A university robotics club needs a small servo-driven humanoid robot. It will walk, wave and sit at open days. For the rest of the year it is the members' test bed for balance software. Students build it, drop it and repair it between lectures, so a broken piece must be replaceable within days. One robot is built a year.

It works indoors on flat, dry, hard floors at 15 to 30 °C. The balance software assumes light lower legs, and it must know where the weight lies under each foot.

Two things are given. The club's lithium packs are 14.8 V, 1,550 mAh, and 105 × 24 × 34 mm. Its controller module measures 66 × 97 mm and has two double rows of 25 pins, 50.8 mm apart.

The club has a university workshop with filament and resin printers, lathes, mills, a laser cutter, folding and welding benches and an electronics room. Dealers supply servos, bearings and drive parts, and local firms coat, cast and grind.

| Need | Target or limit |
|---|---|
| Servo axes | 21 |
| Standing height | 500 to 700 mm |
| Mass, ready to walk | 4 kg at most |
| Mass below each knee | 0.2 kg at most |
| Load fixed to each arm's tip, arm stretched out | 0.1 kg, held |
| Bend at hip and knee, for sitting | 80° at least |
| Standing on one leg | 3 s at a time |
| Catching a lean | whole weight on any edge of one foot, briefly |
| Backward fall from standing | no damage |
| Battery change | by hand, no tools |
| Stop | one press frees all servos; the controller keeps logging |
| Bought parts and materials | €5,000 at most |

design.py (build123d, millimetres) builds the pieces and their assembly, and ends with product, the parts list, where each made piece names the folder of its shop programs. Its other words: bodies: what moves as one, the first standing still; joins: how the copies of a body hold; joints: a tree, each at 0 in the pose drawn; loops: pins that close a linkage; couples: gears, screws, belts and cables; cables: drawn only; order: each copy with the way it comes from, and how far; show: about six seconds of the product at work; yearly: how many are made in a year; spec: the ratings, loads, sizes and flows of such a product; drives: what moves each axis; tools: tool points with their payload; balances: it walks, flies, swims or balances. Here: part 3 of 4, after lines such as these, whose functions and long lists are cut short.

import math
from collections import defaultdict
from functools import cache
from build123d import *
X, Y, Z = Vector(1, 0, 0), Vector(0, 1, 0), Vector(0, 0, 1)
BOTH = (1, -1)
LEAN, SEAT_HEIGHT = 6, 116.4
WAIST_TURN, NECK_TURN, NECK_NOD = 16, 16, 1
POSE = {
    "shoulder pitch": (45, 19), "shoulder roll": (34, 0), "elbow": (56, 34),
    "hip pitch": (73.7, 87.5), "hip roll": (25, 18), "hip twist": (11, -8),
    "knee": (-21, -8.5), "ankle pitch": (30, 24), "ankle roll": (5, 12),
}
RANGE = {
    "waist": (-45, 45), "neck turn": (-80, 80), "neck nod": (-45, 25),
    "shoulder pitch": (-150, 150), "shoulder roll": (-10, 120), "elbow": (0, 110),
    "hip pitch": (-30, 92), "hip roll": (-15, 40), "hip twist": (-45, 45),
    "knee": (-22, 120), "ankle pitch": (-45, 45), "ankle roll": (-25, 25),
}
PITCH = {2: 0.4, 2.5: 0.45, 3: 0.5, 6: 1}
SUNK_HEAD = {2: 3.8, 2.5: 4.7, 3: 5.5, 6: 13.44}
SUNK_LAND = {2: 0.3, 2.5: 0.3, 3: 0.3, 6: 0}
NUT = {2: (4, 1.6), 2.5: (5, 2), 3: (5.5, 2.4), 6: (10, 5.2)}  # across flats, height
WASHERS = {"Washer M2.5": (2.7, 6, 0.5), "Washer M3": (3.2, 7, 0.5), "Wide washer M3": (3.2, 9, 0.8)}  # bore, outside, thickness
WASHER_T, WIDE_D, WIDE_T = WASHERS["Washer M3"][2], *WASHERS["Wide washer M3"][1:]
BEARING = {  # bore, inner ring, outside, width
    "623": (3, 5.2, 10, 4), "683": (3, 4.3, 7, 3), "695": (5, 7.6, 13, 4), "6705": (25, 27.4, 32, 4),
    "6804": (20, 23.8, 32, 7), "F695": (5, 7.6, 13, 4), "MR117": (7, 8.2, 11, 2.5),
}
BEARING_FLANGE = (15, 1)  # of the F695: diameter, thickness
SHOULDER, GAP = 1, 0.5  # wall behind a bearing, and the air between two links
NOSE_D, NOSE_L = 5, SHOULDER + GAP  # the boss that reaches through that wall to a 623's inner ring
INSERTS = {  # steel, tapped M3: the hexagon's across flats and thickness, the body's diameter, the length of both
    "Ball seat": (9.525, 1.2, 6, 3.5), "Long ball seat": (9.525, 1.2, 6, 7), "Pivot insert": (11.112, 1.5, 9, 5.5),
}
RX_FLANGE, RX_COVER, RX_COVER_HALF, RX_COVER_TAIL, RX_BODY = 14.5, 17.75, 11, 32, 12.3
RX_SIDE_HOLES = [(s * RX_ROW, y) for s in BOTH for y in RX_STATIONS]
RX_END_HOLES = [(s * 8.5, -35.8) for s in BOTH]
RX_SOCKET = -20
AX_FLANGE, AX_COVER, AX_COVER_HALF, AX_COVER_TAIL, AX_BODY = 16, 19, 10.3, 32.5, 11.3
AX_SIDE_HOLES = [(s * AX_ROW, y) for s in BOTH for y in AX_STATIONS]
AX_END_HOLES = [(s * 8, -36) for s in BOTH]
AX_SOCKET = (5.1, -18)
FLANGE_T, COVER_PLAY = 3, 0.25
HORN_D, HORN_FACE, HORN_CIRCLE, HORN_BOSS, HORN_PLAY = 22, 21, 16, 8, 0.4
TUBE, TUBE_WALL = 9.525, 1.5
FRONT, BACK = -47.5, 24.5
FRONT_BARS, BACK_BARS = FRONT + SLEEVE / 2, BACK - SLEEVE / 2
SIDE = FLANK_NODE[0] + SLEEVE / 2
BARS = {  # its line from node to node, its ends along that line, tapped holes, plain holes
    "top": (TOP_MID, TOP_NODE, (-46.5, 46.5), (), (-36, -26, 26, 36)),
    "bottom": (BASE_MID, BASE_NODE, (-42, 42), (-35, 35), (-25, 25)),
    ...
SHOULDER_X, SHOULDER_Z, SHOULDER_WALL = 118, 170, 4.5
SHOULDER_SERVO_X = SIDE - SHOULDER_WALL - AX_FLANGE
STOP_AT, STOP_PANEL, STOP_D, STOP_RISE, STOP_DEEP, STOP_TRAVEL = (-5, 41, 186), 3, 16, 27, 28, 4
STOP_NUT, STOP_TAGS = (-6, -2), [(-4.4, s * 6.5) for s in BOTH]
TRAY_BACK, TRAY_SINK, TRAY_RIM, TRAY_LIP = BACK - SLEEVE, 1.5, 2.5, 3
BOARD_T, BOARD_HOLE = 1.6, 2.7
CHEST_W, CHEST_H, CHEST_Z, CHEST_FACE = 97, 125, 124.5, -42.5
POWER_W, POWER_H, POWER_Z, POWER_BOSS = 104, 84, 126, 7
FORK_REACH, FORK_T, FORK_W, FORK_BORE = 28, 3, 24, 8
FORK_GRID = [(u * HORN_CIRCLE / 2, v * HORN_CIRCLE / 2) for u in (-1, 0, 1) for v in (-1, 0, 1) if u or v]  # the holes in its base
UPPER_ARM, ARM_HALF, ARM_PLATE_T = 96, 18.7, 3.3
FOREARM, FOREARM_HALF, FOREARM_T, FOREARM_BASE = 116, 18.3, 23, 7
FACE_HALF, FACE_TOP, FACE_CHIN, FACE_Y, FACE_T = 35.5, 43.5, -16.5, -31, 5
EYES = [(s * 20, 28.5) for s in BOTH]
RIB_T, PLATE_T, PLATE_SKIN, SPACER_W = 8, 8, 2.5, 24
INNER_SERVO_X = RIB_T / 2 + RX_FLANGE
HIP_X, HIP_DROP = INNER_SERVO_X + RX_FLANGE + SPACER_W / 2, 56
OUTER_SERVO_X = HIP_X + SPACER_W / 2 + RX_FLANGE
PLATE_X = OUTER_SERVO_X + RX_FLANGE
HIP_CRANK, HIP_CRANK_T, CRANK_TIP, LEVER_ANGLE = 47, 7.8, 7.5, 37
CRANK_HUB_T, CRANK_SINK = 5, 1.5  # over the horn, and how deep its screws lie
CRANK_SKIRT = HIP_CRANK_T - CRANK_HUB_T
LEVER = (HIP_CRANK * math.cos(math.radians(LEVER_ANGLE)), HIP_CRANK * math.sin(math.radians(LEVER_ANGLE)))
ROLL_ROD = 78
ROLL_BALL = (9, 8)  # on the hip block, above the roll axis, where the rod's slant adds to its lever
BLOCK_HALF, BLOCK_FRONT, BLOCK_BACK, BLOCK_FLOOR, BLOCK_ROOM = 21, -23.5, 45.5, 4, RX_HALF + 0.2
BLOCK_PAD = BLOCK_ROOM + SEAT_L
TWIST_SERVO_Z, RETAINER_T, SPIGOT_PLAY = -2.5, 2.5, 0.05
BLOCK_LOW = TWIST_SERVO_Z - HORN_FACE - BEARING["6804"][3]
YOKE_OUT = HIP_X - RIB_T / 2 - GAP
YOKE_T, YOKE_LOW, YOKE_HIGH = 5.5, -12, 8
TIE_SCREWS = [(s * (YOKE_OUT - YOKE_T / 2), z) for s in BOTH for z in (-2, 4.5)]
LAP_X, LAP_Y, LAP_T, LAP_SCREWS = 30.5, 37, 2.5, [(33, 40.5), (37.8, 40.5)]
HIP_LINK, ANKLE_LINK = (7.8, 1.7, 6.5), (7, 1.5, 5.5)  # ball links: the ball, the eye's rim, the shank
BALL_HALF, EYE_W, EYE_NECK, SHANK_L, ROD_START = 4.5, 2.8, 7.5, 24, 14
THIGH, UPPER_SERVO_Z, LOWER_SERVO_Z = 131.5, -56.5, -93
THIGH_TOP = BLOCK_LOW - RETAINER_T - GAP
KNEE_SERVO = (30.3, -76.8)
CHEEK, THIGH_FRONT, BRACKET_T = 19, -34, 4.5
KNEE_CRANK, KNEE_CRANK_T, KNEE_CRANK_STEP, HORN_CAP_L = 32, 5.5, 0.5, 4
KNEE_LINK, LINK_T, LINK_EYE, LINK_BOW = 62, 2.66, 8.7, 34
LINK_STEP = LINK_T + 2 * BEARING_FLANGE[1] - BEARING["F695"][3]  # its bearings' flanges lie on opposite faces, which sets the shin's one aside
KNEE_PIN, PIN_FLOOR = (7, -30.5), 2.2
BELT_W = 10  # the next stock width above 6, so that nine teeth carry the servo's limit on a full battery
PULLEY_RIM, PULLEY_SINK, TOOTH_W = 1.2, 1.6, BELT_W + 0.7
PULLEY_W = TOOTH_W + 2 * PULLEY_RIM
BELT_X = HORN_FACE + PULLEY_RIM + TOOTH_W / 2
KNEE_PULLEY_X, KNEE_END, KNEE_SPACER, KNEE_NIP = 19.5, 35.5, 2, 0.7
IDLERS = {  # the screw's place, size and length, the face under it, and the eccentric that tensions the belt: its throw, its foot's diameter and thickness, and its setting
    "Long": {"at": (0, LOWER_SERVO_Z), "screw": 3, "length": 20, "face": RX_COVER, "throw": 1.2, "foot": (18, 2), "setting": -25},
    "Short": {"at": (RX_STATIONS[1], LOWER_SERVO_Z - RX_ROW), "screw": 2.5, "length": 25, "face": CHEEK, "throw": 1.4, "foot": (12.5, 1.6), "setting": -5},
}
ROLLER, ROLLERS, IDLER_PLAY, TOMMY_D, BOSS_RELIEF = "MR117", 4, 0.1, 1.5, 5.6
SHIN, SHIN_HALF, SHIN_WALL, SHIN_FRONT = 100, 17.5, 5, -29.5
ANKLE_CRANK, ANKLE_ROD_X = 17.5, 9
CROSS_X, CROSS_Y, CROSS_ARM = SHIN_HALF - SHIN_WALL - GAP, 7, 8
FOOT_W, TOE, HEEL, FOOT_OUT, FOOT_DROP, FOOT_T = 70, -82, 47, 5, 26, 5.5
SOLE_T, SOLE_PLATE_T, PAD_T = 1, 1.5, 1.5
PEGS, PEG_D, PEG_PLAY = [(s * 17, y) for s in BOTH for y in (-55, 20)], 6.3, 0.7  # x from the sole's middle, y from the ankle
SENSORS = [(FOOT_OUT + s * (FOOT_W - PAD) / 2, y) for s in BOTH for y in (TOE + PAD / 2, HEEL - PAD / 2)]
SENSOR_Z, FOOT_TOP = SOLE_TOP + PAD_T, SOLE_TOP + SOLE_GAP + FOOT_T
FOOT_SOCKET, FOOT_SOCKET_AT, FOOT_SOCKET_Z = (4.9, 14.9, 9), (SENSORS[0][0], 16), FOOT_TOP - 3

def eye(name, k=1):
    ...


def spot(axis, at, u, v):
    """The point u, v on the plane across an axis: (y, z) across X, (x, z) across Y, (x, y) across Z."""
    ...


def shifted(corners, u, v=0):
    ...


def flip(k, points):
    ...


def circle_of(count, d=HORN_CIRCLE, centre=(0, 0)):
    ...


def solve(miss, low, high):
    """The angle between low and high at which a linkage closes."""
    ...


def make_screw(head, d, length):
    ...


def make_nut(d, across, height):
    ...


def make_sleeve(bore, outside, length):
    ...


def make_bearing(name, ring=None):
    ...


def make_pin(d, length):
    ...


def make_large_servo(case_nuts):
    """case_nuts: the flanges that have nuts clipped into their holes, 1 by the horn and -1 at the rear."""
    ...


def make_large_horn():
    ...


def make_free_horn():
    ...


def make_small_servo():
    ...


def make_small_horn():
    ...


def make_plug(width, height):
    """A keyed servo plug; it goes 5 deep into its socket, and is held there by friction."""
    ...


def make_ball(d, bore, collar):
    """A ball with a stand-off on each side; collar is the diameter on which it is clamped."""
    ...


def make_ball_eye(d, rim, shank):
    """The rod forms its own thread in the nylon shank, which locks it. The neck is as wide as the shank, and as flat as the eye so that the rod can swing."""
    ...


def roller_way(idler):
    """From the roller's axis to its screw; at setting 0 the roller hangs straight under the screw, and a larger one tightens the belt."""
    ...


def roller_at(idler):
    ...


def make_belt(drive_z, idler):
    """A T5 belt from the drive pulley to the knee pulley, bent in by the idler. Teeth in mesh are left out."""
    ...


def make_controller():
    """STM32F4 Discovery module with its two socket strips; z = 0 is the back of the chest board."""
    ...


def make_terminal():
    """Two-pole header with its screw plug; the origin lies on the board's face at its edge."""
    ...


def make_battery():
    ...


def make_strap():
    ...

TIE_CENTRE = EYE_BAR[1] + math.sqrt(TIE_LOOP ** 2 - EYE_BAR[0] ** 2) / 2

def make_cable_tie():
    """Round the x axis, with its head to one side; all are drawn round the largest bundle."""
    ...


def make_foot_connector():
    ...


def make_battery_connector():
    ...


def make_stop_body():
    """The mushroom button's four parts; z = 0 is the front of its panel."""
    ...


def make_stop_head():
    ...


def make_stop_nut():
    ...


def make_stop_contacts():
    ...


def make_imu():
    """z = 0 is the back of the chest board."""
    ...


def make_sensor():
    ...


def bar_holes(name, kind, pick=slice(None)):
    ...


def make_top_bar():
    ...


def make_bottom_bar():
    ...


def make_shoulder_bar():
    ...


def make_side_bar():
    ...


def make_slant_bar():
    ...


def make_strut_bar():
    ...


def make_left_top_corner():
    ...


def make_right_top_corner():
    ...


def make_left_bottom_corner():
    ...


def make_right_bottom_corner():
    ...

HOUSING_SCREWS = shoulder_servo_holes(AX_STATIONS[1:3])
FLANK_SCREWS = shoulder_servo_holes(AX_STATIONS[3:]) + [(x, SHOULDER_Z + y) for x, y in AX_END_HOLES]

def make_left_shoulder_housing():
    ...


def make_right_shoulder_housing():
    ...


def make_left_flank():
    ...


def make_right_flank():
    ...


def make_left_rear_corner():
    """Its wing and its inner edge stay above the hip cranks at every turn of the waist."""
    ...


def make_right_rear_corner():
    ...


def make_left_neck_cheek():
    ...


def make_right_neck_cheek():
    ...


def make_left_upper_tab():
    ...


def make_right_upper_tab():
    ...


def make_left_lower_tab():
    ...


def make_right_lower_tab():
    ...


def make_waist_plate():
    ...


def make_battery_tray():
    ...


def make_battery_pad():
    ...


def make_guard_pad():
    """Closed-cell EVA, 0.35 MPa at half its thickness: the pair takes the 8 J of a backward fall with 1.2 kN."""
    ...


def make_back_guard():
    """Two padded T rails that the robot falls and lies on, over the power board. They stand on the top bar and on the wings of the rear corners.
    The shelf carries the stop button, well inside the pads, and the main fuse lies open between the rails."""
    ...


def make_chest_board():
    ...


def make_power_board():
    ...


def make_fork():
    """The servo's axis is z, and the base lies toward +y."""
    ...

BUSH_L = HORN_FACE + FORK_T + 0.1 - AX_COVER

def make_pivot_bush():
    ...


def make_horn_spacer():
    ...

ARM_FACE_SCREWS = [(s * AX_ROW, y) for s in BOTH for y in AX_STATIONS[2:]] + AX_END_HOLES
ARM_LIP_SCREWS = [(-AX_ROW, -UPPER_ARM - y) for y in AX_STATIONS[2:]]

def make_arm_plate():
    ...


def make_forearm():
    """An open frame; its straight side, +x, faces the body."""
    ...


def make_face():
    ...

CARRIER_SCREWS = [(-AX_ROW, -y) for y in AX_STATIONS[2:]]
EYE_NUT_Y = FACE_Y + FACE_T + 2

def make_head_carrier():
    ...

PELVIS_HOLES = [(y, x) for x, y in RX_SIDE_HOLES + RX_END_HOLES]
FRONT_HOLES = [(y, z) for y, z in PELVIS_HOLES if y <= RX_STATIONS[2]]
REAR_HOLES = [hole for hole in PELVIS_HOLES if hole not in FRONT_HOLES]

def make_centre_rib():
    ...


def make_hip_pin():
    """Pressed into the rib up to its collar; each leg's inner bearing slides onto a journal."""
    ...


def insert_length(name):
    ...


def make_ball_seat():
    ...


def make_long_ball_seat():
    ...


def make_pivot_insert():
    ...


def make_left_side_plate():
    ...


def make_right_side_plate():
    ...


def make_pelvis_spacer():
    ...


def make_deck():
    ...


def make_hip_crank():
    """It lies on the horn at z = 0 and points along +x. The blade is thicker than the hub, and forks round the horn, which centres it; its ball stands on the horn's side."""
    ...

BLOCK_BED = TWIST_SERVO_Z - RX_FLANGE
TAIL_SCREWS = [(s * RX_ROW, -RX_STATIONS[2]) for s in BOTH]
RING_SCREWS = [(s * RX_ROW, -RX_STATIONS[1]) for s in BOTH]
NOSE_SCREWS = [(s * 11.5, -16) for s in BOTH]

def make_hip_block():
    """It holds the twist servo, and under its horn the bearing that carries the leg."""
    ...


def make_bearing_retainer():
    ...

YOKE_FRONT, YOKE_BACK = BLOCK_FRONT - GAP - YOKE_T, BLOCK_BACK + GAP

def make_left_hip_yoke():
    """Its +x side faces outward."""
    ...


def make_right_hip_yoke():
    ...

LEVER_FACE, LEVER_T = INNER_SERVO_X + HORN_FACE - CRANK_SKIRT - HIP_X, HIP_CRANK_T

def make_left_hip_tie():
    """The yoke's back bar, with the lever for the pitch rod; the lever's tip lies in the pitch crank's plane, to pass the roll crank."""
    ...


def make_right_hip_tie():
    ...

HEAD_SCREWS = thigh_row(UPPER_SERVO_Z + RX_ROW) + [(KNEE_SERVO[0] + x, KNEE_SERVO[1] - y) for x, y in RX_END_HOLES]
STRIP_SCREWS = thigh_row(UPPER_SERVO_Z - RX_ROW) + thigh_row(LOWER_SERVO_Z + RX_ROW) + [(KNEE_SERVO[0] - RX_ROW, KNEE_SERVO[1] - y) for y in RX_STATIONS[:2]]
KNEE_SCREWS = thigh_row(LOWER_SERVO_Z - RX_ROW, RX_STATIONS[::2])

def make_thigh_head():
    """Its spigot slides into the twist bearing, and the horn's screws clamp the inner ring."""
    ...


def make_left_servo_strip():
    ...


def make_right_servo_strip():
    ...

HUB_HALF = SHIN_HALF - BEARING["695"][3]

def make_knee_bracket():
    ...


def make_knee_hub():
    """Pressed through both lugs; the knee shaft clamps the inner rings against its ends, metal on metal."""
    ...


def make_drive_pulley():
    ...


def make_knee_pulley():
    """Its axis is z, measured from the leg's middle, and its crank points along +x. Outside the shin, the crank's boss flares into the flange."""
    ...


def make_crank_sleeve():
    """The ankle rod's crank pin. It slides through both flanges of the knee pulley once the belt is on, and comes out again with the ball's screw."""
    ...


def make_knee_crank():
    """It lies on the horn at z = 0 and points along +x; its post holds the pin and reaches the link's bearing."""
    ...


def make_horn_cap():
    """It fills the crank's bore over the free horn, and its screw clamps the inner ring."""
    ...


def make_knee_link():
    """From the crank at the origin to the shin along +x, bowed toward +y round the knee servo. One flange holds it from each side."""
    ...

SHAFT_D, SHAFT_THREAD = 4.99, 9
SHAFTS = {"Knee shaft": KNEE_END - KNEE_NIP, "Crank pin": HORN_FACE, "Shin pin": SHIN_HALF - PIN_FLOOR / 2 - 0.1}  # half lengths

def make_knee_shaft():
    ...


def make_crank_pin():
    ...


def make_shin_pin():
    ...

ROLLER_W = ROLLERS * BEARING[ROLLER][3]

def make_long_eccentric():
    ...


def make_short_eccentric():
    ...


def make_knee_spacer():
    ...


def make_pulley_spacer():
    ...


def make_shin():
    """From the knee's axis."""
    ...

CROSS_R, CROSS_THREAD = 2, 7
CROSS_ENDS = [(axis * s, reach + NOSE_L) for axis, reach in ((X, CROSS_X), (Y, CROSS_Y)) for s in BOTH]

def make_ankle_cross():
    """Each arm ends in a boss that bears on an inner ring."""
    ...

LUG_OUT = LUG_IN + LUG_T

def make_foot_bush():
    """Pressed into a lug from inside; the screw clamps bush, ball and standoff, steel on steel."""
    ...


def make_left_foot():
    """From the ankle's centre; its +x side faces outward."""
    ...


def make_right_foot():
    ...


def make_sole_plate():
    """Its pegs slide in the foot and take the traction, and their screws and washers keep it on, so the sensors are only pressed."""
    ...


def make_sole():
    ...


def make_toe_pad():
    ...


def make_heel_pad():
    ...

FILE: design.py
# ---------------------------------------------------------------- pieces

BLUE, GREY, DARK = "#0b5cc4 plastic", "#b9bec2 plastic", "#3a3d42 plastic"
PIECES, SHAPES = {}, {}


def made(shape, material="ABS", finish=BLUE, name=None, **more):
    """A piece and its folder are named for its function."""
    folder = shape.__name__.removeprefix("make_")
    name = name or folder.replace("_", " ").capitalize()
    PIECES[name], SHAPES[name] = {"folder": folder, "material": material, "finish": finish, **more}, shape


def bought(name, shape, sold_as, **more):
    PIECES[name], SHAPES[name] = {"bought": sold_as, **more}, shape
    return name


def thread(d, start, end, male=False, forming=False):
    return {"male": male, "d": d, "pitch": -PITCH[d] if forming else PITCH[d], "from": list(start), "to": list(end)}


def tapped(d, centres, *spans):
    return [thread(d, (*c, a), (*c, b)) for c in centres for a, b in spans]


ALUMINIUM, SOFT_STEEL = ("aluminium 6061-T6", "aluminium"), ("free-cutting steel 11SMnPb30", "steel")
for printed in (
    make_left_top_corner, make_right_top_corner, make_left_bottom_corner, make_right_bottom_corner,
    make_left_shoulder_housing, make_right_shoulder_housing, make_left_flank, make_right_flank,
    make_left_rear_corner, make_right_rear_corner, make_left_neck_cheek, make_right_neck_cheek,
    make_left_upper_tab, make_right_upper_tab, make_left_lower_tab, make_right_lower_tab,
    make_waist_plate, make_battery_tray, make_back_guard, make_arm_plate, make_forearm, make_face,
    make_centre_rib, make_left_side_plate, make_right_side_plate, make_pelvis_spacer, make_deck,
    make_hip_crank, make_hip_block, make_bearing_retainer, make_left_hip_yoke, make_right_hip_yoke, make_left_hip_tie, make_right_hip_tie,
    make_thigh_head, make_left_servo_strip, make_right_servo_strip, make_knee_bracket, make_drive_pulley, make_knee_pulley,
    make_knee_crank, make_shin, make_left_foot, make_right_foot,
):
    made(printed)
made(make_fork, finish=GREY)
made(make_fork, finish="#70767b plastic", name="Neck fork")
made(make_horn_spacer, finish=DARK)
made(make_head_carrier, finish=DARK)
made(make_sole_plate, finish="#e8e5da plastic")

for tube, (_, _, _, tapped_at, _) in zip((make_top_bar, make_bottom_bar, make_shoulder_bar, make_side_bar, make_slant_bar, make_strut_bar), BARS.values()):
    made(tube, *ALUMINIUM, threads=[thread(2.5, (x, s * TUBE / 2, 0), (x, s * (TUBE / 2 - TUBE_WALL), 0)) for x in tapped_at for s in BOTH])
for small in (make_knee_hub, make_horn_cap, make_knee_spacer, make_pulley_spacer, make_short_eccentric):
    made(small, *ALUMINIUM)
made(make_long_eccentric, ALUMINIUM[0], "black anodised aluminium")
for insert, name in zip((make_ball_seat, make_long_ball_seat, make_pivot_insert), INSERTS):
    made(insert, *SOFT_STEEL, threads=tapped(3, [(0, 0)], (0, insert_length(name))))
for small in (make_hip_pin, make_crank_sleeve, make_foot_bush):
    made(small, "alloy steel 42CrMo4", "steel")
made(make_knee_link, ALUMINIUM[0], BLUE.replace("plastic", "paint"))  # painted to match the prints
made(make_pivot_bush, "acetal (POM)", "#1f8ae0 plastic")
for ground, half in zip((make_knee_shaft, make_crank_pin, make_shin_pin), SHAFTS.values()):
    made(ground, "alloy steel 42CrMo4", "steel", threads=tapped(3, [(0, 0)], *[(s * half, s * (half - SHAFT_THREAD)) for s in BOTH]))
made(make_ankle_cross, *ALUMINIUM,
     threads=[thread(3, *[out * reach for out, reach in CROSS_ENDS[2:]])] + [thread(3, out * reach, out * (reach - CROSS_THREAD)) for out, reach in CROSS_ENDS[:2]])
for sheet in (make_sole, make_toe_pad, make_heel_pad):
    made(sheet, "rubber EPDM", "#e8e5da rubber")
for sheet in (make_guard_pad, make_battery_pad):
    made(sheet, "foam", "#26282b rubber")
for board in (make_chest_board, make_power_board):
    made(board, "FR4", "#1c8a4e plastic")

RX = "bus servo Dynamixel RX-28, 14.8 V, 193:1, 3.4 N m"
AX = "bus servo Dynamixel AX-12A, 12 V, 254:1, 1.5 N m"
CASE = {"finish": "black plastic", "material": "PA6-GF30"}
for name, flanges in (("Large servo", BOTH), ("Hip servo", (-1,)), ("Bare hip servo", ())):  # one servo, with all, half or none of its case nuts
    bought(name, lambda flanges=flanges: make_large_servo(flanges), RX, grams=68, **CASE,
           threads=tapped(2.5, RX_SIDE_HOLES + RX_END_HOLES, *[(s * RX_FLANGE, s * (RX_FLANGE - FLANGE_T)) for s in flanges]) + tapped(3, [(0, 0)], (-RX_COVER - COVER_PLAY, -11)))
bought("Large horn", make_large_horn, RX, grams=4, finish="aluminium", material="aluminium 6061-T6", threads=tapped(2, circle_of(8), (HORN_FACE, RX_COVER + COVER_PLAY)))
bought("Free horn", make_free_horn, "free horn HN07-I101", grams=3, finish="aluminium", material="aluminium 6061-T6", threads=tapped(2, circle_of(8), (HORN_FACE, RX_COVER + COVER_PLAY)))
bought("Small servo", make_small_servo, AX, grams=53, **CASE,
       threads=tapped(2, AX_SIDE_HOLES + AX_END_HOLES, *[(s * AX_FLANGE, s * (AX_FLANGE - FLANGE_T)) for s in BOTH]) + tapped(3, [(0, 0)], (-AX_COVER, 6 - AX_COVER)))
bought("Small horn", make_small_horn, AX, grams=2, **CASE, threads=tapped(2, circle_of(4), (HORN_FACE, AX_COVER - 2)))
bought("Large plug", lambda: make_plug(12.4, 3), "keyed plug Molex 5264, 4 ways", grams=0.4, finish="#efe9dc plastic", material="PA6")
bought("Small plug", lambda: make_plug(9, 1.2), "keyed plug Molex 5264, 3 ways", grams=0.3, finish="#b9a88a plastic", material="PA6")
for kind, sizes, bore, collar in (("Hip", HIP_LINK, 3.1, 5), ("Pulley", ANKLE_LINK, 3, 4.6), ("Foot", ANKLE_LINK, 3.1, 4.6)):
    colour, nylon, grams = ("black", "PA6-GF30", 0.9) if kind == "Hip" else ("white", "PA6", 0.6)
    link = f"rod end ball link M3, {sizes[0]} mm ball {'tapped M3' if kind == 'Pulley' else 'bored 3.1'}, {colour} {nylon}"
    bought(f"{kind} ball", lambda ball=(sizes[0], bore, collar): make_ball(*ball), link, grams=1.3, finish="steel", material="steel C45", threads=tapped(3, [(0, 0)], (-BALL_HALF, BALL_HALF)) * (kind == "Pulley"))
    bought(f"{kind} ball eye", lambda sizes=sizes: make_ball_eye(*sizes), link, grams=grams, finish=f"{colour} plastic", material=nylon)
LOCKED_ROD = "Outer ankle rod"
ROD_LENGTH = {"Pitch rod": HIP_DROP, "Roll rod": ROLL_ROD, "Ankle rod": SHIN, LOCKED_ROD: SHIN}
for name, length in ROD_LENGTH.items():  # each end forms its own thread in a link's shank; the outer ankle rod carries a lock nut between them
    marks = [Z * (ROD_START - at) for at in (ROD_START, *(SHANK_L, length - SHANK_L) * (name == LOCKED_ROD), length - ROD_START)]
    bought(name, lambda length=length: make_pin(3, length - 2 * ROD_START), f"threaded push rod M3x{length - 2 * ROD_START}", finish="stainless steel", material="stainless steel 304",
           threads=[thread(3, a, b, male=True, forming=n != 1) for n, (a, b) in enumerate(zip(marks, marks[1:]))])
for name, sold_as in zip(WASHERS, ("ISO7089 M2.5", "ISO7089 M3")):
    bought(name, lambda name=name: make_sleeve(*WASHERS[name]), sold_as)
bought("Wide washer M3", lambda: make_sleeve(*WASHERS["Wide washer M3"]), "large or penny washer ISO7093 M3, 9 x 0.8, zinc steel", finish="zinc steel", material="mild steel S235")
BELT = {"material": "rubber", "finish": "#2c3a3c rubber", "flexible": True}
bought("Long belt", lambda: make_belt(UPPER_SERVO_Z, IDLERS["Long"]), f"timing belt T5, {BELT_W} wide, endless, 245 long, 49 teeth", grams=5.9, **BELT)
bought("Short belt", lambda: make_belt(LOWER_SERVO_Z, IDLERS["Short"]), f"timing belt T5, {BELT_W} wide, endless, 165 long, 33 teeth", grams=4, **BELT)
for name in ("Long idler", "Short idler"):  # each in one piece with its turning outer ring
    bought(name, lambda: make_bearing(ROLLER), "ball bearing {0}, {1} x {3} x {4}".format(ROLLER, *BEARING[ROLLER]), grams=0.6, finish="steel", material="bearing steel 100Cr6")
STANDOFF = 2 * (ANKLE_ROD_X - BALL_HALF)
bought("Foot standoff", lambda: make_nut(3, 5, STANDOFF), f"hexagon standoff M3 x {STANDOFF:g}, 5 across flats, tapped through", finish="zinc steel", material="free-cutting steel 11SMnPb30",
       threads=tapped(3, [(0, 0)], (0, STANDOFF)))
bought("Controller", make_controller, "controller module STM32F4 Discovery, 5 V 0.5 W", grams=45, finish="#14683c plastic", material="FR4")
bought("Inertial sensor", make_imu, "IMU module GY-521, MPU-6050 gyro and accelerometer, 5 V 0.02 W", grams=2, finish="#1b4f9c plastic", material="FR4")
for name, colour in (("Terminal", "#3f8f55 plastic"), ("Black terminal", "black plastic")):
    bought(name, make_terminal, "pluggable terminal block, 2 poles, 3.81 mm, 8 A, with coding key", grams=2.5, finish=colour, material="PA6")
bought("Battery", make_battery, "lithium polymer battery pack 4S, 14.8 V 1550 mAh, with 40 A protection board and thermistor", grams=180, finish="#16306e plastic", material="PVC")
bought("Battery strap", make_strap, "hook-and-loop strap, 10 wide", grams=1, finish="black fabric", material="fabric", flexible=True)
bought("Battery connector", make_battery_connector, "battery T connector pair, 50 A", grams=5, finish="#b3261e plastic", material="PA6")
STOP = "emergency stop button 16 mm, 30 mm head, twist release, 1 NC"
stop_thread = lambda start, end, male: [{"male": male, "d": STOP_D, "pitch": 1, "from": [0, 0, start], "to": [0, 0, end]}]
bought("Stop button body", make_stop_body, STOP, grams=5, finish="black plastic", material="PA6", threads=stop_thread(-9.5, -0.5, True))
bought("Stop button head", make_stop_head, STOP, grams=6, finish="red plastic", material="PA6")
bought("Stop button nut", make_stop_nut, STOP, grams=1.5, finish="grey plastic", material="PA6", threads=stop_thread(STOP_NUT[0] + 0.1, STOP_NUT[1], False))
bought("Stop button contacts", make_stop_contacts, STOP, grams=5, finish="grey plastic", material="PA6")
bought("Cable tie", make_cable_tie, "cable tie 2.5 x 100, nylon, 80 N", grams=0.3, finish="black plastic", material="pa66", flexible=True)
bought("Foot connector", make_foot_connector, "keyed socket Molex 5267 with plug 5264, 5 ways", grams=1, finish="#efe9dc plastic", material="PA6")
bought("Force sensor", make_sensor, "force sensing resistor on a rubber button, 17 mm, 3.3 V", grams=0.4, finish="black plastic", material="PET")


def screw_piece(head, d, length, forming=False, finish="zinc steel"):
    name = f"{'Black ' if 'black' in finish else ''}{'forming ' if forming else ''}{head} screw M{d}x{length}"
    name, shape = name[0].upper() + name[1:], lambda: make_screw(head, d, length)
    if not forming and (head != "sunk" or d == 6):
        return bought(name, shape, f"{ {'sunk': 'ISO10642', 'button': 'ISO7380', 'cap': 'ISO4762'}[head]} M{d}x{length}", finish=finish)
    top = d / 2 - SUNK_HEAD[d] / 2 - SUNK_LAND[d] if head == "sunk" else 0
    sold_as = f"{'thread-forming' if forming else 'ISO 14581'} {'countersunk' if head == 'sunk' else head + ' head'} socket screw M{d}x{length}{'' if forming else ', class 10.9'}"
    return bought(name, shape, sold_as, finish=finish, material="bolt steel 23MnB4", threads=[thread(d, (0, 0, top), (0, 0, -length), True, forming)])


# ---------------------------------------------------------------- links, copies and steps

FRAME = {"pelvis": Pos(0, 0, SEAT_HEIGHT) * Rot(0, -LEAN, 0)}
COPIES, BODIES = defaultdict(list), defaultdict(list, pelvis=[])
JOINTS, LOOPS, COUPLES, DRIVES, JOINS, CABLES = [], [], [], [], [], []


def point(body, p):
    return (FRAME[body] * Pos(p)).position


def way(body, v):
    return point(body, v) - FRAME[body].position


def turn(axis, angle):
    return Location(Vector(), axis, angle)


def hinge(name, on, at, axis, angle, limits=None, origin=(0, 0, 0), **more):
    """A new link, named for its joint; its frame lies on the axis unless an origin is given."""
    FRAME[name] = FRAME[on] * Pos(at) * turn(axis, angle) * Pos(origin)
    limits = limits or RANGE.get(name.removeprefix("left ").removeprefix("right "))
    JOINTS.append({"name": name, "type": "hinge", "on": on, "moves": name, "at": point(on, at), "axis": way(on, axis), **({"range": [a - angle for a in limits]} if limits else {}), **more})
    return name


def copy(piece, body, place=Location()):
    COPIES[piece].append(FRAME[body] * place)
    BODIES[body].append(name := f"{piece}-{len(COPIES[piece])}")
    return name


def copies(piece):
    shape = SHAPES[piece]()
    return [shape.moved(place) for place in COPIES[piece]]


def facing(at, out, x=None):
    return Location(Plane(at, x_dir=x, z_dir=out))


def put(names, body=None, out=None, travel=30, **more):
    return [{"put": [names] if isinstance(names, str) else names, **({"from": way(body, out), "travel": travel} if out else {}), **more}]


def put_along(names, body, *moves):
    return put(names, path=[way(body, m) for m in moves])


def group(name, steps, body=None, out=None, travel=60):
    return [{"group": name, "steps": steps}] + put("@" + name, body, out, travel)


def screws(kind, body, out, at, centres):
    """One step: screws of a kind in the face that looks along out."""
    return put([copy(screw_piece(*kind), body, facing(spot(out, at, *c), out)) for c in centres], body, out, kind[2] + 1)


def nut_piece(d):
    return bought(f"Nut M{d}", lambda: make_nut(d, *NUT[d]), f"ISO4032 M{d}")


def nuts(d, body, out, at, centres, x=None, travel=4):
    return put([copy(nut_piece(d), body, facing(spot(out, at, *c), out, x or (Y if out.X else X))) for c in centres], body, out, travel)


def bearing(size, inner_body, outer_body, body, at, out, seat, travel=10):
    """Both rings, pressed into the seat; the bearing reaches from at along out."""
    rings = []
    for ring, owner in (("inner", inner_body), ("outer", outer_body)):
        own = {"finish": "steel", "material": "bearing steel 100Cr6"} if size in ("6705", "F695") else {}
        sold_as = "ball bearing {0}, {1} x {3} x {4}".format(size, *BEARING[size]) if own else f"BEARING {size}"
        piece = bought(f"Bearing {size} {ring} ring", lambda ring=ring: make_bearing(size, ring), sold_as, **own)
        rings.append(copy(piece, owner, FRAME[owner].inverse() * FRAME[body] * facing(at, out)))
    JOINS.append([rings[1], seat, "press"])
    return put(rings, body, out, travel)


def pivot(core, housing, seat, at, out):
    """The two steps of a gimbal's pivot: bearing and screw; at lies on the core's face, behind its boss."""
    steps = bearing("623", core, housing, core, at + out * NOSE_L, out, seat)
    return steps + put(copy(screw_piece("button", 3, 10), core, facing(at + out * (NOSE_L + BEARING["623"][3]), out)), core, out, 11)


def pressed(piece, body, seat, at, back, travel, x=None):
    """A turned piece, pressed into its seat from the side back; its free end lies at at."""
    JOINS.append([name := copy(piece, body, facing(at, back, x)), seat, "press"])
    return put(name, body, back, travel)


def glued(piece, body, seat, at, out, x):
    JOINS.append([name := copy(piece, body, facing(at, out, x)), seat, "glue"])
    return put(name, body, out, 10)


def washer(piece, body, at, out):
    return put(copy(piece, body, facing(at, out)), body, out, 5)


def ball_seat(piece, body, seat, at, out):
    """The insert and the wide washer that grip a print under a hip ball; at lies on the washer's outer face."""
    under = Vector(at) - out * WIDE_T
    return pressed(piece, body, seat, under, -out, 8, Y), washer("Wide washer M3", body, under, out)


def cable_tie(name, body, anchor, k=1):
    at, out, run = eye(name, k)
    JOINS.append([tie := copy("Cable tie", body, facing(at + out * TIE_CENTRE, out, run)), anchor, "tie"])
    return put(tie, in_place="wound")


SERVO = {}


def servo(name, piece, body, at, horn, tail, moves, horn_at=(0, 0, 0)):
    """Case and horn. The horn lies at horn_at in the link that it moves."""
    place = facing(at, horn, horn.cross(tail))
    pair = [copy(piece, body, place), copy("Small horn" if piece == "Small servo" else "Large horn", moves, facing(horn_at, horn, horn.cross(tail)))]
    SERVO[name] = (body, place, pair)
    return pair


SMALL_STALL = 1.5  # N m, on 12 V
LARGE_LIMIT = 2.8  # N m, set in every large servo but the ankles', of 3.4 at stall on 14.8 V
BELT_LIMIT = 2.2  # N m, set in the ankles' servos: 163 N, and 185 N on a full battery; nine teeth in mesh carry 216 N, and the cords 310 N
ROLL_RATIO = 0.9  # of the hip's roll rod, standing upright; 0.8 to 1.0 in the walking stance, and less with the leg far back or sitting


def drive(joint, name, peak, speed, **more):
    """peak is the most that the servo gives at the joint; two fifths of it are held for long."""
    peak = round(peak, 1)
    DRIVES.append({"joint": joint, "by": SERVO[name][2], "rated": round(0.4 * peak, 2), "peak": peak, "speed": speed, "brake": False, **more})


def plugs(name, *sides):
    body, place, (case, _) = SERVO[name]
    steps = []
    for s in sides:
        small = case.startswith("Small")
        seat = place * (facing((s * AX_SOCKET[0], AX_SOCKET[1], -AX_COVER), -Z, -X) if small else facing((s * RX_BODY, RX_SOCKET, 0), X * s, Z * -s))
        JOINS.append([plug := copy("Small plug" if small else "Large plug", body, seat), case, "press"])  # a friction lock that a finger undoes
        steps += put(plug, body, Plane(seat).z_dir, 8)
    return steps


def rod(name, piece, a, b):
    """A push rod between two balls, each (body, centre, the axis of its screw, its kind). It returns the steps that build it."""
    p, q = point(*a[:2]), point(*b[:2])
    line, steps = (q - p).normalized(), []
    FRAME[name] = Location()
    steps += put(copy(piece, name, facing(p + line * ROD_START, -line)))
    if piece == LOCKED_ROD:
        steps += put(copy(nut_piece(3), name, facing(q - line * SHANK_L, -line)), name, line, 14)
    for (body, centre, axis, kind), at, toward in ((a, p, line), (b, q, -line)):
        flat = way(body, axis) - toward * way(body, axis).dot(toward)
        steps += put([copy(f"{kind} ball eye", name, facing(at, flat.normalized(), toward)), copy(f"{kind} ball", body, facing(centre, axis))], name, -toward, 12)
    JOINTS.append({"name": name, "type": "ball", "on": a[0], "moves": name, "at": p, "axis": line})
    LOOPS.append({"between": [name, b[0]], "type": "ball", "at": q, "axis": way(b[0], b[2])})
    return [{"group": name, "steps": steps}]


def crank_angle(body, at, axis, arm, target, length, low, high):
    return solve(lambda a: (point(body, at + (turn(axis, a) * Pos(arm)).position) - target).length - length, low, high)


def side_of(k):
    return ("left", "Left", 0) if k > 0 else ("right", "Right", 1)

# ---------------------------------------------------------------- legs

def leg(k):
    """The steps that place one leg's pitch servo with its spacer, and those that build the leg with its gimbal and hang it on the pelvis."""
    side, Side, i = side_of(k)
    out = X * k
    # The ranges are those of each axis alone. The controller also keeps knee + ankle pitch above -35, where the pulleys' cranks nearly meet the knee bracket,
    # hip roll under 20 at full hip pitch, where the thigh meets the side plate, above -10 with the leg fully back,
    # and, where the roll rod meets its servo, under 29 with the leg straight down and under 20 with it back; from 15 forward it has its whole range.
    yoke = hinge(f"{side} hip pitch", "pelvis", (k * HIP_X, 0, -HIP_DROP), -X, POSE["hip pitch"][i], after={f"{side} hip roll": 15 - POSE["hip roll"][i]})
    block = hinge(f"{side} hip roll", yoke, (0, 0, 0), Y * -k, POSE["hip roll"][i], after={yoke: -30, f"{side} hip twist": -POSE["hip twist"][i]})
    thigh = hinge(f"{side} hip twist", block, (0, 0, 0), Z * k, POSE["hip twist"][i])
    shin = hinge(f"{side} knee", thigh, (0, 0, -THIGH), X, POSE["knee"][i], after={f"{side} ankle pitch": -POSE["ankle pitch"][i]})
    cross = hinge(f"{side} ankle pitch", shin, (0, 0, -SHIN), X, POSE["ankle pitch"][i], after={f"{side} knee": 30 - POSE["knee"][i]})
    foot = hinge(f"{side} ankle roll", cross, (0, 0, 0), Y * k, POSE["ankle roll"][i], after={cross: -POSE["ankle pitch"][i]})

    # Hip cranks, at angles from straight back
    pitch_crank = hinge(f"{side} pitch crank", "pelvis", (0, 0, 0), X, LEVER_ANGLE - POSE["hip pitch"][i])
    roll_face = OUTER_SERVO_X - HORN_FACE
    roll_ball, block_ball = Vector(k * (roll_face + CRANK_SKIRT + BALL_HALF), HIP_CRANK, 0), Vector(k * (BLOCK_PAD + WIDE_T + WASHER_T + BALL_HALF), *ROLL_BALL)
    roll_crank = hinge(f"{side} roll crank", "pelvis", (0, 0, 0), X, crank_angle("pelvis", Vector(), X, roll_ball, point(block, block_ball), ROLL_ROD, -30, 80))

    # Hip block and thigh
    steps = put(block_piece := copy("Hip block", block))
    seat, block_washers = ball_seat("Ball seat", block, block_piece, (k * (BLOCK_PAD + WIDE_T), *ROLL_BALL), out)
    block_washers += washer("Washer M3", block, (k * (BLOCK_PAD + WIDE_T), *ROLL_BALL), out)
    steps += seat
    for y, toward in ((BLOCK_FRONT, -Y), (BLOCK_BACK, Y)):
        steps += pressed("Pivot insert", block, block_piece, Y * y + toward * NOSE_L, -toward, 15, X)
    steps += bearing("6804", thigh, block, block, Z * (TWIST_SERVO_Z - HORN_FACE), -Z, block_piece)
    steps += put(servo(f"{side} twist", "Large servo", block, (0, 0, TWIST_SERVO_Z), -Z, Y, thigh, (0, 0, TWIST_SERVO_Z)), block, Z, 45)
    steps += screws(("sunk", 2.5, 8), block, -Z, BLOCK_BED - BLOCK_FLOOR, TAIL_SCREWS)
    steps += put(copy("Bearing retainer", block, Pos(0, 0, BLOCK_LOW - RETAINER_T)), block, -Z, 10)
    steps += screws(("sunk", 2.5, 20), block, -Z, BLOCK_LOW - RETAINER_T, RING_SCREWS) + screws(("sunk", 2.5, 10, True), block, -Z, BLOCK_LOW - RETAINER_T, NOSE_SCREWS)
    steps += plugs(f"{side} twist", 1, -1)
    steps += put(copy("Thigh head", thigh), thigh, -Z)
    steps += screws(("sunk", 2, 16), thigh, -Z, THIGH_TOP - BRACKET_T + 1, circle_of(8))

    pulleys = {}
    for name, s, z in (("inner", -k, UPPER_SERVO_Z), ("outer", k, LOWER_SERVO_Z)):
        ball, lug = Vector(s * ANKLE_ROD_X, -ANKLE_CRANK, 0), point(foot, (s * ANKLE_ROD_X, -ANKLE_CRANK, 0))
        mean = POSE["knee"][i] + POSE["ankle pitch"][i]
        angle = crank_angle(thigh, Vector(0, 0, -THIGH), X, ball, lug, SHIN, mean - 30, mean + 30)
        pulleys[name] = (s, z, ball, hinge(f"{side} {name} knee pulley", thigh, (0, 0, -THIGH), X, angle), hinge(f"{side} {name} drive pulley", thigh, (0, 0, z), X, 0))
    pin = point(shin, (0, *KNEE_PIN))
    crank = hinge(f"{side} knee crank", thigh, (0, *KNEE_SERVO), X, crank_angle(thigh, Vector(0, *KNEE_SERVO), X, Z * -KNEE_CRANK, pin, KNEE_LINK, -20, 90))
    toward = (FRAME[crank].inverse() * Pos(pin)).position + Z * KNEE_CRANK
    link = hinge(f"{side} knee link", crank, Z * -KNEE_CRANK, X, math.degrees(math.atan2(toward.Y, -toward.Z)))
    LOOPS.append({"between": [link, shin], "at": pin, "axis": way(shin, X)})

    def thigh_servo(name, at, horn, tail, moves, sockets):
        pair = servo(f"{side} {name}", "Large servo", thigh, at, horn, tail, moves)
        return group(f"{side} {name} servo", put(pair) + plugs(f"{side} {name}", *sockets), thigh, -Z, 40)

    steps += thigh_servo("inner ankle", (0, 0, UPPER_SERVO_Z), -out, -Y, pulleys["inner"][4], BOTH)
    steps += thigh_servo("knee", (0, *KNEE_SERVO), out, Z, crank, (-k,))
    for s in BOTH:
        steps += screws(("sunk", 2.5, 8), thigh, X * s, s * CHEEK, HEAD_SCREWS)
    steps += thigh_servo("outer ankle", (0, 0, LOWER_SERVO_Z), out, -Y, pulleys["outer"][4], (-k,))
    for s in BOTH:
        steps += put(copy(f"{side_of(s)[1]} servo strip", thigh), thigh, X * s, 15)
        steps += screws(("sunk", 2.5, 8), thigh, X * s, s * CHEEK, STRIP_SCREWS)
    steps += put(bracket := copy("Knee bracket", thigh), thigh, -Z)
    for s in BOTH:
        steps += screws(("sunk", 2.5, 8), thigh, X * s, s * CHEEK, KNEE_SCREWS)
    steps += screws(("button", 2.5, 8), thigh, -out, -k * CHEEK, [IDLERS["Short"]["at"]])

    # Knee
    steps += put(free_horn := copy("Free horn", crank, facing((0, 0, 0), -out, Z)), thigh, -out, 15)
    steps += bearing("683", thigh, crank, thigh, Vector(-k * (RX_COVER + COVER_PLAY), *KNEE_SERVO), -out, free_horn)
    steps += put(copy("Horn cap", thigh, facing((-k * HORN_FACE, *KNEE_SERVO), -out)), thigh, -out, 5)
    steps += screws(("button", 3, 12), thigh, -out, -k * (HORN_FACE + HORN_CAP_L), [KNEE_SERVO])
    steps += put(shin_piece := copy("Shin", shin), shin, -Z, 40)
    steps += pressed("Knee hub", thigh, bracket, (-HUB_HALF, 0, -THIGH), X, 35)
    steps += put(copy("Knee shaft", thigh, facing((0, 0, -THIGH), X)), thigh, X, 70)
    width = BEARING["695"][3]
    for s in BOTH:
        steps += bearing("695", thigh, shin, thigh, Vector(s * HUB_HALF, 0, -THIGH), X * s, shin_piece, 30)
        steps += put(copy("Knee spacer", thigh, facing((s * SHIN_HALF, 0, -THIGH), X * s)), thigh, X * s)
    aside = put(link_piece := copy("Knee link", link, facing((width / 2 - BEARING_FLANGE[1] - LINK_T, 0, 0), X, -Z)))
    aside += bearing("F695", crank, link, link, Vector(-width / 2, 0, 0), X, link_piece)
    aside += bearing("F695", shin, link, link, Vector(width / 2 - LINK_STEP, 0, -KNEE_LINK), -X, link_piece)
    steps += group(f"{side} knee link", aside, link, Y, 40)
    steps += put(copy("Shin pin", shin, facing((SHIN_HALF - PIN_FLOOR - SHAFTS["Shin pin"], *KNEE_PIN), X)), shin, -X, 40)
    steps += screws(("sunk", 3, 8), shin, X, SHIN_HALF, [KNEE_PIN])
    steps += put(copy("Crank pin", crank, facing((0, 0, -KNEE_CRANK), X)), crank, X, 50)
    for s in BOTH:
        steps += put(copy("Knee crank", crank, facing(X * s * HORN_FACE, X * s, -Z)), thigh, X * s)
        steps += screws(("sunk", 2, 8), crank, X * s, s * (HORN_FACE + KNEE_CRANK_T), circle_of(8))
        steps += screws(("sunk", 3, 12), crank, X * s, s * (HORN_FACE + KNEE_CRANK_T - KNEE_CRANK_STEP), [(0, -KNEE_CRANK)])

    # Ankle drives
    for name, (s, z, ball, wheel, drum) in pulleys.items():
        axis = X * s
        idler = IDLERS[size := "Long" if name == "inner" else "Short"]
        aside = put(knee_pulley := copy("Knee pulley", wheel, facing((0, 0, 0), axis, -Y)))
        aside += bearing("695", thigh, wheel, wheel, axis * (KNEE_PULLEY_X + width), -axis, knee_pulley)
        aside += put(copy("Pulley spacer", thigh, facing((s * (KNEE_PULLEY_X + width), 0, -THIGH), axis)), thigh, axis, 15)
        aside += bearing("695", thigh, wheel, wheel, axis * (KNEE_END - width), axis, knee_pulley)
        # Both pulleys are laid in the slack belt and go onto shaft and horn with it; the roller and the crank sleeve come after the belt
        aside += put(belt := copy(f"{size} belt", thigh, facing((s * BELT_X, 0, 0), X, Y)), in_place="wound")
        aside += put(drive_pulley := copy("Drive pulley", drum, facing(axis * HORN_FACE, axis, Z)), thigh, axis, 15)
        steps += group(f"{side} {name} belt drive", aside, thigh, axis, 30)
        steps += screws(("sunk", 2, 14), drum, axis, s * (HORN_FACE + PULLEY_W - PULLEY_SINK), circle_of(8))
        steps += washer("Washer M3", thigh, (s * KNEE_END, 0, -THIGH), axis) + screws(("button", 3, 8), thigh, axis, s * (KNEE_END + WASHER_T), [(0, -THIGH)])
        top = BELT_X + ROLLER_W / 2 + IDLER_PLAY
        aside = put(copy(f"{size} eccentric", thigh, facing((s * top, *roller_at(idler)), -axis, (0, *roller_way(idler)))))
        for n in range(ROLLERS):
            aside += put(copy(f"{size} idler", thigh, facing((s * (BELT_X - ROLLER_W / 2 + n * BEARING[ROLLER][3]), *roller_at(idler)), axis)), thigh, axis, 15)
        steps += [{"group": f"{side} {name} idler", "steps": aside}] + put_along(f"@{side} {name} idler", thigh, axis * 0.3, Y * -45)
        steps += washer(f"Washer M{idler['screw']}", thigh, (s * top, *idler["at"]), axis) + screws(("button", idler["screw"], idler["length"]), thigh, axis, s * (top + WASHER_T), [idler["at"]])
        steps += put(copy("Crank sleeve", wheel, facing(ball + axis * (BALL_HALF + WASHER_T), axis)), wheel, axis, 25)
        steps += put_along(copy("Washer M3", wheel, facing(ball + axis * (BALL_HALF + WASHER_T), -axis)), shin, axis * -BALL_HALF, Z * -110)
        COUPLES.append({"follows": drum, "drive": wheel, "between": [drive_pulley, knee_pulley], "belt": belt})
        steps += rod(f"{side} {name} ankle rod", LOCKED_ROD if name == "outer" else "Ankle rod", (wheel, ball, axis, "Pulley"), (foot, ball, axis, "Foot"))
        steps += put(f"@{side} {name} ankle rod", shin, -Z, 110)
        steps += screws(("sunk", 3, 30), wheel, axis, s * KNEE_END, [(-ANKLE_CRANK, 0)])

    # Ankle and foot
    steps += put(copy("Ankle cross", cross), shin, Y, 25)
    for s in BOTH:
        steps += pivot(cross, shin, shin_piece, X * s * CROSS_X, X * s)
    aside = put(foot_piece := copy(f"{Side} foot", foot))
    pivots = [pivot(cross, foot, foot_piece, Y * s * CROSS_Y, Y * s) for s in BOTH]
    aside += [ring for ring, _ in pivots]
    for s in BOTH:
        aside += pressed("Foot bush", foot, foot_piece, (s * LUG_OUT, -ANKLE_CRANK, 0), X * -s, 6)
    aside += put(connector := copy("Foot connector", foot, Pos(k * FOOT_SOCKET_AT[0], FOOT_SOCKET_AT[1], FOOT_SOCKET_Z)), foot, Z, 10)
    JOINS.append([connector, foot_piece, "glue"])
    sensors = [copy("Force sensor", foot, Pos(k * x, y, SENSOR_Z)) for x, y in SENSORS]
    pads = [copy("Toe pad" if y < 0 else "Heel pad", foot, Pos(k * x, y, SENSOR_Z - PAD_T / 2) * Rot(0, 180 * (k * x < 0), 0) * Pos(0, 0, -PAD_T / 2)) for x, y in SENSORS]
    sole, sole_plate = copy("Sole", foot, Pos(k * FOOT_OUT, 0, -FOOT_DROP)), copy("Sole plate", foot, Pos(k * FOOT_OUT, 0, SOLE_T - FOOT_DROP))
    JOINS.extend([[sensor, foot_piece, "glue"] for sensor in sensors] + [[rubber, sole_plate, "glue"] for rubber in (sole, *pads)])
    aside += put(sensors, foot, -Z, 5) + group(f"{side} sole", put(sole_plate) + put(pads, foot, Z, 10) + put(sole, foot, -Z, 5), foot, -Z, 12)
    aside += put([copy("Wide washer M3", foot, Pos(*peg, FOOT_TOP)) for peg in shifted(PEGS, k * FOOT_OUT)], foot, Z, 5)
    aside += screws(("button", 3, 6, True), foot, Z, FOOT_TOP + WIDE_T, shifted(PEGS, k * FOOT_OUT))
    steps += group(f"{side} foot", aside, foot, -Z, 40) + [screw for _, screw in pivots]
    steps += put(copy("Foot standoff", foot, facing((-STANDOFF / 2, -ANKLE_CRANK, 0), X, Z)), foot, -Y, 20)
    for s in BOTH:
        steps += screws(("sunk", 3, 16), foot, X * s, s * (LUG_OUT + SUNK_LAND[3]), [(-ANKLE_CRANK, 0)])

    steps += cable_tie("shin", shin, shin_piece) + cable_tie("foot", foot, foot_piece, k)

    # Gimbal
    steps += block_washers + rod(f"{side} roll rod", "Roll rod", (roll_crank, roll_ball, out, "Hip"), (block, block_ball, out, "Hip"))
    steps += put(f"@{side} roll rod", block, out, 30)
    steps += screws(("button", 3, 14), block, out, block_ball.X + k * BALL_HALF, [ROLL_BALL])
    aside = put(yoke_piece := copy(f"{Side} hip yoke", yoke))
    aside += bearing("623", "pelvis", yoke, yoke, out * (SHOULDER + BEARING["623"][3] - YOKE_OUT), -out, yoke_piece)
    aside += pressed("Pivot insert", yoke, yoke_piece, out * (YOKE_OUT + NOSE_L), -out, 10, Y)
    steps += group(f"{side} yoke", aside, yoke, -Y, 90)
    aside = put(tie := copy(f"{Side} hip tie", yoke))
    seat, lever_washer = ball_seat("Long ball seat", yoke, tie, (k * LEVER_FACE, *LEVER), -out)
    steps += group(f"{side} tie", aside + seat + lever_washer, yoke, Y, 30) + screws(("sunk", 2.5, 12, True), yoke, Y, YOKE_BACK + YOKE_T, TIE_SCREWS)
    steps += screws(("sunk", 2, 8, True), yoke, -Z, YOKE_LOW, flip(k, LAP_SCREWS))
    steps += pivot(block, yoke, yoke_piece, Y * BLOCK_FRONT, -Y) + pivot(block, yoke, tie, Y * BLOCK_BACK, Y)

    # The pelvis side. Each screw between a servo's flanges is driven through the hole in the flange opposite, while that is still empty.
    def hip_servo(name, piece, x, horn, crank):
        return put(servo(f"{side} {name}", piece, "pelvis", (k * x, 0, 0), horn, -Y, crank, (k * x, 0, 0)))

    def crank_on_horn(name, face, horn, crank):
        aside = put(crank_piece := copy("Hip crank", crank, facing((k * face, 0, 0), horn, Y)))
        seat, wide = ball_seat("Long ball seat", crank, crank_piece, (k * face - horn.X * CRANK_SKIRT, HIP_CRANK, 0), -horn)
        return group(f"{side} {name} crank", aside + seat + wide, "pelvis", horn, 20) + screws(("sunk", 2, 6), crank, horn, k * face + horn.X * (CRANK_HUB_T - CRANK_SINK), circle_of(8))

    aside = hip_servo("pitch", "Hip servo" if k > 0 else "Bare hip servo", INNER_SERVO_X, out, pitch_crank) + plugs(f"{side} pitch", 1, -1)
    aside += put(copy("Pelvis spacer", "pelvis", Pos(k * HIP_X, 0, 0)), "pelvis", out, 15)
    aside += flange_screws(("button", 2.5, 10, True), -out, k * (HIP_X - SPACER_W / 2 - FLANGE_T), FRONT_HOLES)
    inner = group(f"{side} pitch servo", aside, "pelvis", out, 40)
    pitch_face = INNER_SERVO_X + HORN_FACE
    hang = crank_on_horn("pitch", pitch_face, out, pitch_crank)
    hang += group(f"{side} leg", steps, "pelvis", out, 120)
    ball_x = pitch_face - CRANK_SKIRT - BALL_HALF
    hang += rod(f"{side} pitch rod", "Pitch rod", (pitch_crank, Vector(k * ball_x, HIP_CRANK, 0), out, "Hip"), (yoke, Vector(k * (ball_x - HIP_X), *LEVER), out, "Hip"))
    hang += put(f"@{side} pitch rod", "pelvis", Y, 40)
    hang += screws(("button", 3, 16), pitch_crank, -out, k * (ball_x - BALL_HALF), [(HIP_CRANK, 0)])
    hang += screws(("button", 3, 16), yoke, -out, k * (ball_x - BALL_HALF - HIP_X), [LEVER])
    aside = hip_servo("roll", "Hip servo", OUTER_SERVO_X, -out, roll_crank) + crank_on_horn("roll", roll_face, -out, roll_crank) + plugs(f"{side} roll", k)
    hang += [{"group": f"{side} roll servo", "steps": aside}] + put_along(f"@{side} roll servo", "pelvis", Y * 18, Z * 70)
    hang += flange_screws(("button", 2.5, 10, True), out, k * (HIP_X + SPACER_W / 2 + FLANGE_T), FRONT_HOLES)
    hang += screws(("button", 3, 16), roll_crank, out, roll_ball.X + k * BALL_HALF, [(HIP_CRANK, 0)])
    aside = put(plate := copy(f"{Side} side plate", "pelvis", Pos(k * PLATE_X, 0, 0)))
    pivot_end = PLATE_X + SHOULDER + BEARING["623"][3]
    aside += bearing("623", yoke, "pelvis", "pelvis", Vector(k * pivot_end, 0, -HIP_DROP), -out, plate)
    hang += group(f"{side} side plate", aside, "pelvis", out, 30)
    hang += screws(("sunk", 2.5, 14), "pelvis", out, k * (PLATE_X + PLATE_T), PELVIS_HOLES)
    hang += screws(("cap", 3, 10), yoke, out, k * (pivot_end - HIP_X), [(0, 0)])

    drive(yoke, f"{side} pitch", LARGE_LIMIT, 330)
    drive(block, f"{side} roll", LARGE_LIMIT * ROLL_RATIO, 330, **{"with": yoke})
    drive(thigh, f"{side} twist", LARGE_LIMIT, 330)
    drive(shin, f"{side} knee", LARGE_LIMIT * 0.93, 330)  # the link gives 0.94 to 0.98 up to 90 degrees, and 0.7 at 120
    # Both servos work both ankle axes, together for pitch and against each other for roll, and follow the knee as well
    drive(cross, f"{side} inner ankle", 2 * BELT_LIMIT, 330, **{"with": foot})
    drive(foot, f"{side} outer ankle", 2 * BELT_LIMIT * ANKLE_ROD_X / ANKLE_CRANK, 620, **{"with": cross})
    return inner, hang


def flange_screws(kind, out, at, centres):
    """Screws that are laid between a servo's flanges."""
    steps = []
    for y, z in centres:
        name = copy(screw_piece(*kind), "pelvis", facing((at, y, z), out))
        steps += put_along(name, "pelvis", out * (kind[2] + 0.3), Y * -20 if (y, z) in FRONT_HOLES else Z * math.copysign(8, z))
    return steps


def pelvis():
    steps = put(rib := copy("Centre rib", "pelvis"))
    steps += pressed("Hip pin", "pelvis", rib, (0, 0, -HIP_DROP), X, 20)
    (left, hang_left), (right, hang_right) = [leg(k) for k in BOTH]
    steps += left + screws(("sunk", 2.5, 16), "pelvis", -X, GAP - RIB_T / 2, FRONT_HOLES)
    steps += nuts(2.5, "pelvis", X, RIB_T / 2 + FLANGE_T, [(y, x) for x, y in RX_END_HOLES], Z, 8)  # lock nuts
    steps += right + flange_screws(("button", 2.5, 16), -X, -RIB_T / 2 - FLANGE_T, REAR_HOLES)
    return steps + hang_left + hang_right + [step for k in BOTH for step in cable_tie("rib", "pelvis", rib, k)]


# ---------------------------------------------------------------- arms, head and torso

def fork_joint(name, fork_body, at, horn):
    """Horn screws on one cheek, bush and screw on the other; the fork's frame lies on the joint."""
    steps = screws(("sunk", 2, 6), fork_body, horn, (at + horn * (HORN_FACE + FORK_T)).dot(Vector(*map(abs, horn))), circle_of(4, centre=across(horn, at)))
    body, place, _ = SERVO[name]
    steps += put(copy("Pivot bush", body, place * facing((0, 0, -AX_COVER), -Z)), fork_body, -horn, 10)
    return steps + put(copy(screw_piece("button", 3, 10), body, place * facing((0, 0, -AX_COVER - BUSH_L - 1), -Z)), fork_body, -horn, 11)


def across(axis, p):
    return (p.Y, p.Z) if axis.X else (p.X, p.Z) if axis.Y else (p.X, p.Y)


def arm(k):
    side, _, i = side_of(k)
    out, reach = X * k, SHOULDER_X - SHOULDER_SERVO_X
    shoulder = f"{side} shoulder pitch"
    upper = hinge(f"{side} shoulder roll", shoulder, (0, 0, 0), Y * -k, POSE["shoulder roll"][i])
    fore = hinge(f"{side} elbow", upper, (0, 0, -UPPER_ARM), -X, POSE["elbow"][i], after={shoulder: 30})
    steps = put(copy("Horn spacer", shoulder, facing(out * (HORN_FACE - reach), out, Y)), shoulder, out, 10)
    steps += put(copy("Fork", shoulder, facing((0, 0, 0), Y, Z * -k)), shoulder, out)
    steps += screws(("sunk", 2, 10), shoulder, out, k * (FORK_T - FORK_REACH), circle_of(4))

    aside = put(servo(f"{side} shoulder roll", "Small servo", upper, (0, 0, 0), Y, -Z, shoulder)) + plugs(f"{side} shoulder roll", 1, -1)
    for s in BOTH:
        aside += put(copy("Arm plate", upper, Rot(0, 0, 90 + 90 * s)), upper, Y * s, 15)
        aside += screws(("sunk", 2, 6), upper, Y * s, s * (AX_FLANGE + ARM_PLATE_T), ARM_FACE_SCREWS)
    aside += put(servo(f"{side} elbow", "Small servo", upper, (0, 0, -UPPER_ARM), -out, Z, fore), upper, -Z, 45)
    aside += plugs(f"{side} elbow", k)
    for s in BOTH:
        aside += screws(("sunk", 2, 6), upper, X * s, s * ARM_HALF, ARM_LIP_SCREWS + flip(-1, ARM_LIP_SCREWS))
    hand = put(copy("Fork", fore, facing((0, 0, 0), -out, Y * k)))
    hand += put(copy("Forearm", fore, Rot(0, 0, 90 + 90 * k)), fore, -Z, 10)
    hand += put_along(nuts(2, fore, -Z, NUT[2][1] - FORK_REACH - FOREARM_BASE, FORK_GRID)[0]["put"], fore, Z * -3, Y * 25)
    hand += screws(("sunk", 2, 12), fore, Z, FORK_T - FORK_REACH, FORK_GRID)
    aside += group(f"{side} forearm", hand, fore, -Z, 40) + fork_joint(f"{side} elbow", fore, Vector(), -out)
    steps += group(f"{side} arm", aside, shoulder, out, 40) + fork_joint(f"{side} shoulder roll", shoulder, Vector(), Y)
    for joint in (shoulder, upper, fore):
        drive(joint, joint, SMALL_STALL, 350)
    return steps


def head():
    neck = "neck turn"
    nod = hinge("neck nod", neck, (0, 0, 0), X, NECK_NOD)
    steps = put(copy("Neck fork", neck, facing((0, 0, 0), X, -Y)), neck, Z) + screws(("sunk", 2, 6), neck, Z, FORK_T - FORK_REACH, circle_of(4))
    aside = put(servo(nod, "Small servo", nod, (0, 0, 0), X, Z, neck)) + plugs(nod, 1, -1)
    aside += put(copy("Head carrier", nod), nod, -Y, 15)
    for s in BOTH:
        aside += screws(("sunk", 2, 6), nod, X * s, s * (AX_FLANGE + ARM_PLATE_T), CARRIER_SCREWS)
    aside += [{**nuts(6, nod, Y, EYE_NUT_Y, EYES, Z)[0], "from": way(nod, Z), "travel": 20}]
    aside += put(copy("Face", nod), nod, -Y, 10) + screws(("sunk", 6, 12), nod, -Y, FACE_Y + 0.5, EYES)
    steps += group("head", aside, neck, Z, 40) + fork_joint(nod, neck, Vector(), X)
    for joint in (neck, nod):
        drive(joint, joint, SMALL_STALL, 350)
    return steps


def bar(name, k, y):
    a, b = BARS[name][:2]
    line = Vector(k * (b[0] - a[0]), 0, b[1] - a[1]).normalized()
    return copy(f"{name.title()} bar", "waist", facing((k * a[0], y, a[1]), line.cross(Y), line)), line


def half_frame(k):
    side, Side, i = side_of(k)
    torso, out = "waist", X * k
    shoulder = hinge(f"{side} shoulder pitch", torso, (k * SHOULDER_X, 0, SHOULDER_Z), -X, POSE["shoulder pitch"][i], after={f"{side} shoulder roll": 45 - POSE["shoulder roll"][i]})
    steps = put(copy(f"{Side} flank", torso))
    for name, y in (("side", FRONT_BARS), ("slant", FRONT_BARS), ("strut", BACK_BARS)):
        piece, line = bar(name, k, y)
        steps += put(piece, torso, line, 20)
    steps += put(copy(f"{Side} bottom corner", torso, Pos(0, FRONT_BARS, 0)), torso, line, 20) + put(copy(f"{Side} rear corner", torso), torso, line, 30)
    steps += put(copy(f"{Side} shoulder housing", torso), torso, Z, 25)
    pair = servo(shoulder, "Small servo", torso, (k * SHOULDER_SERVO_X, 0, SHOULDER_Z), out, -Z, shoulder, (k * (SHOULDER_SERVO_X - SHOULDER_X), 0, 0))
    steps += put(pair, torso, -out, 40) + screws(("sunk", 2, 8), torso, out, k * SIDE, HOUSING_SCREWS + FLANK_SCREWS) + plugs(shoulder, *(BOTH if k > 0 else (1,)))
    for y, piece, spin in ((FRONT_BARS, Side, 0), (BACK_BARS, side_of(-k)[1], 180)):
        name, line = bar("shoulder", k, y)
        steps += put(name, torso, -line, 15) + put(copy(f"{piece} top corner", torso, Pos(0, y, 0) * Rot(0, 0, spin)), torso, -line, 15)
    for face, y, names in ((-Y, FRONT, ("shoulder", "side", "slant")), (Y, BACK, ("shoulder", "strut"))):
        steps += screws(("sunk", 2.5, 12), torso, face, y, flip(k, [c for name in names for c in bar_holes(name, "tapped")]))
    return steps


CHEST = facing((0, CHEST_FACE + BOARD_T, CHEST_Z), -Y, X)
POWER = facing((0, TRAY_BACK + POWER_BOSS, POWER_Z), Y, -X)
CONNECTOR_AT = Vector(-61, -AX_BODY, 160)
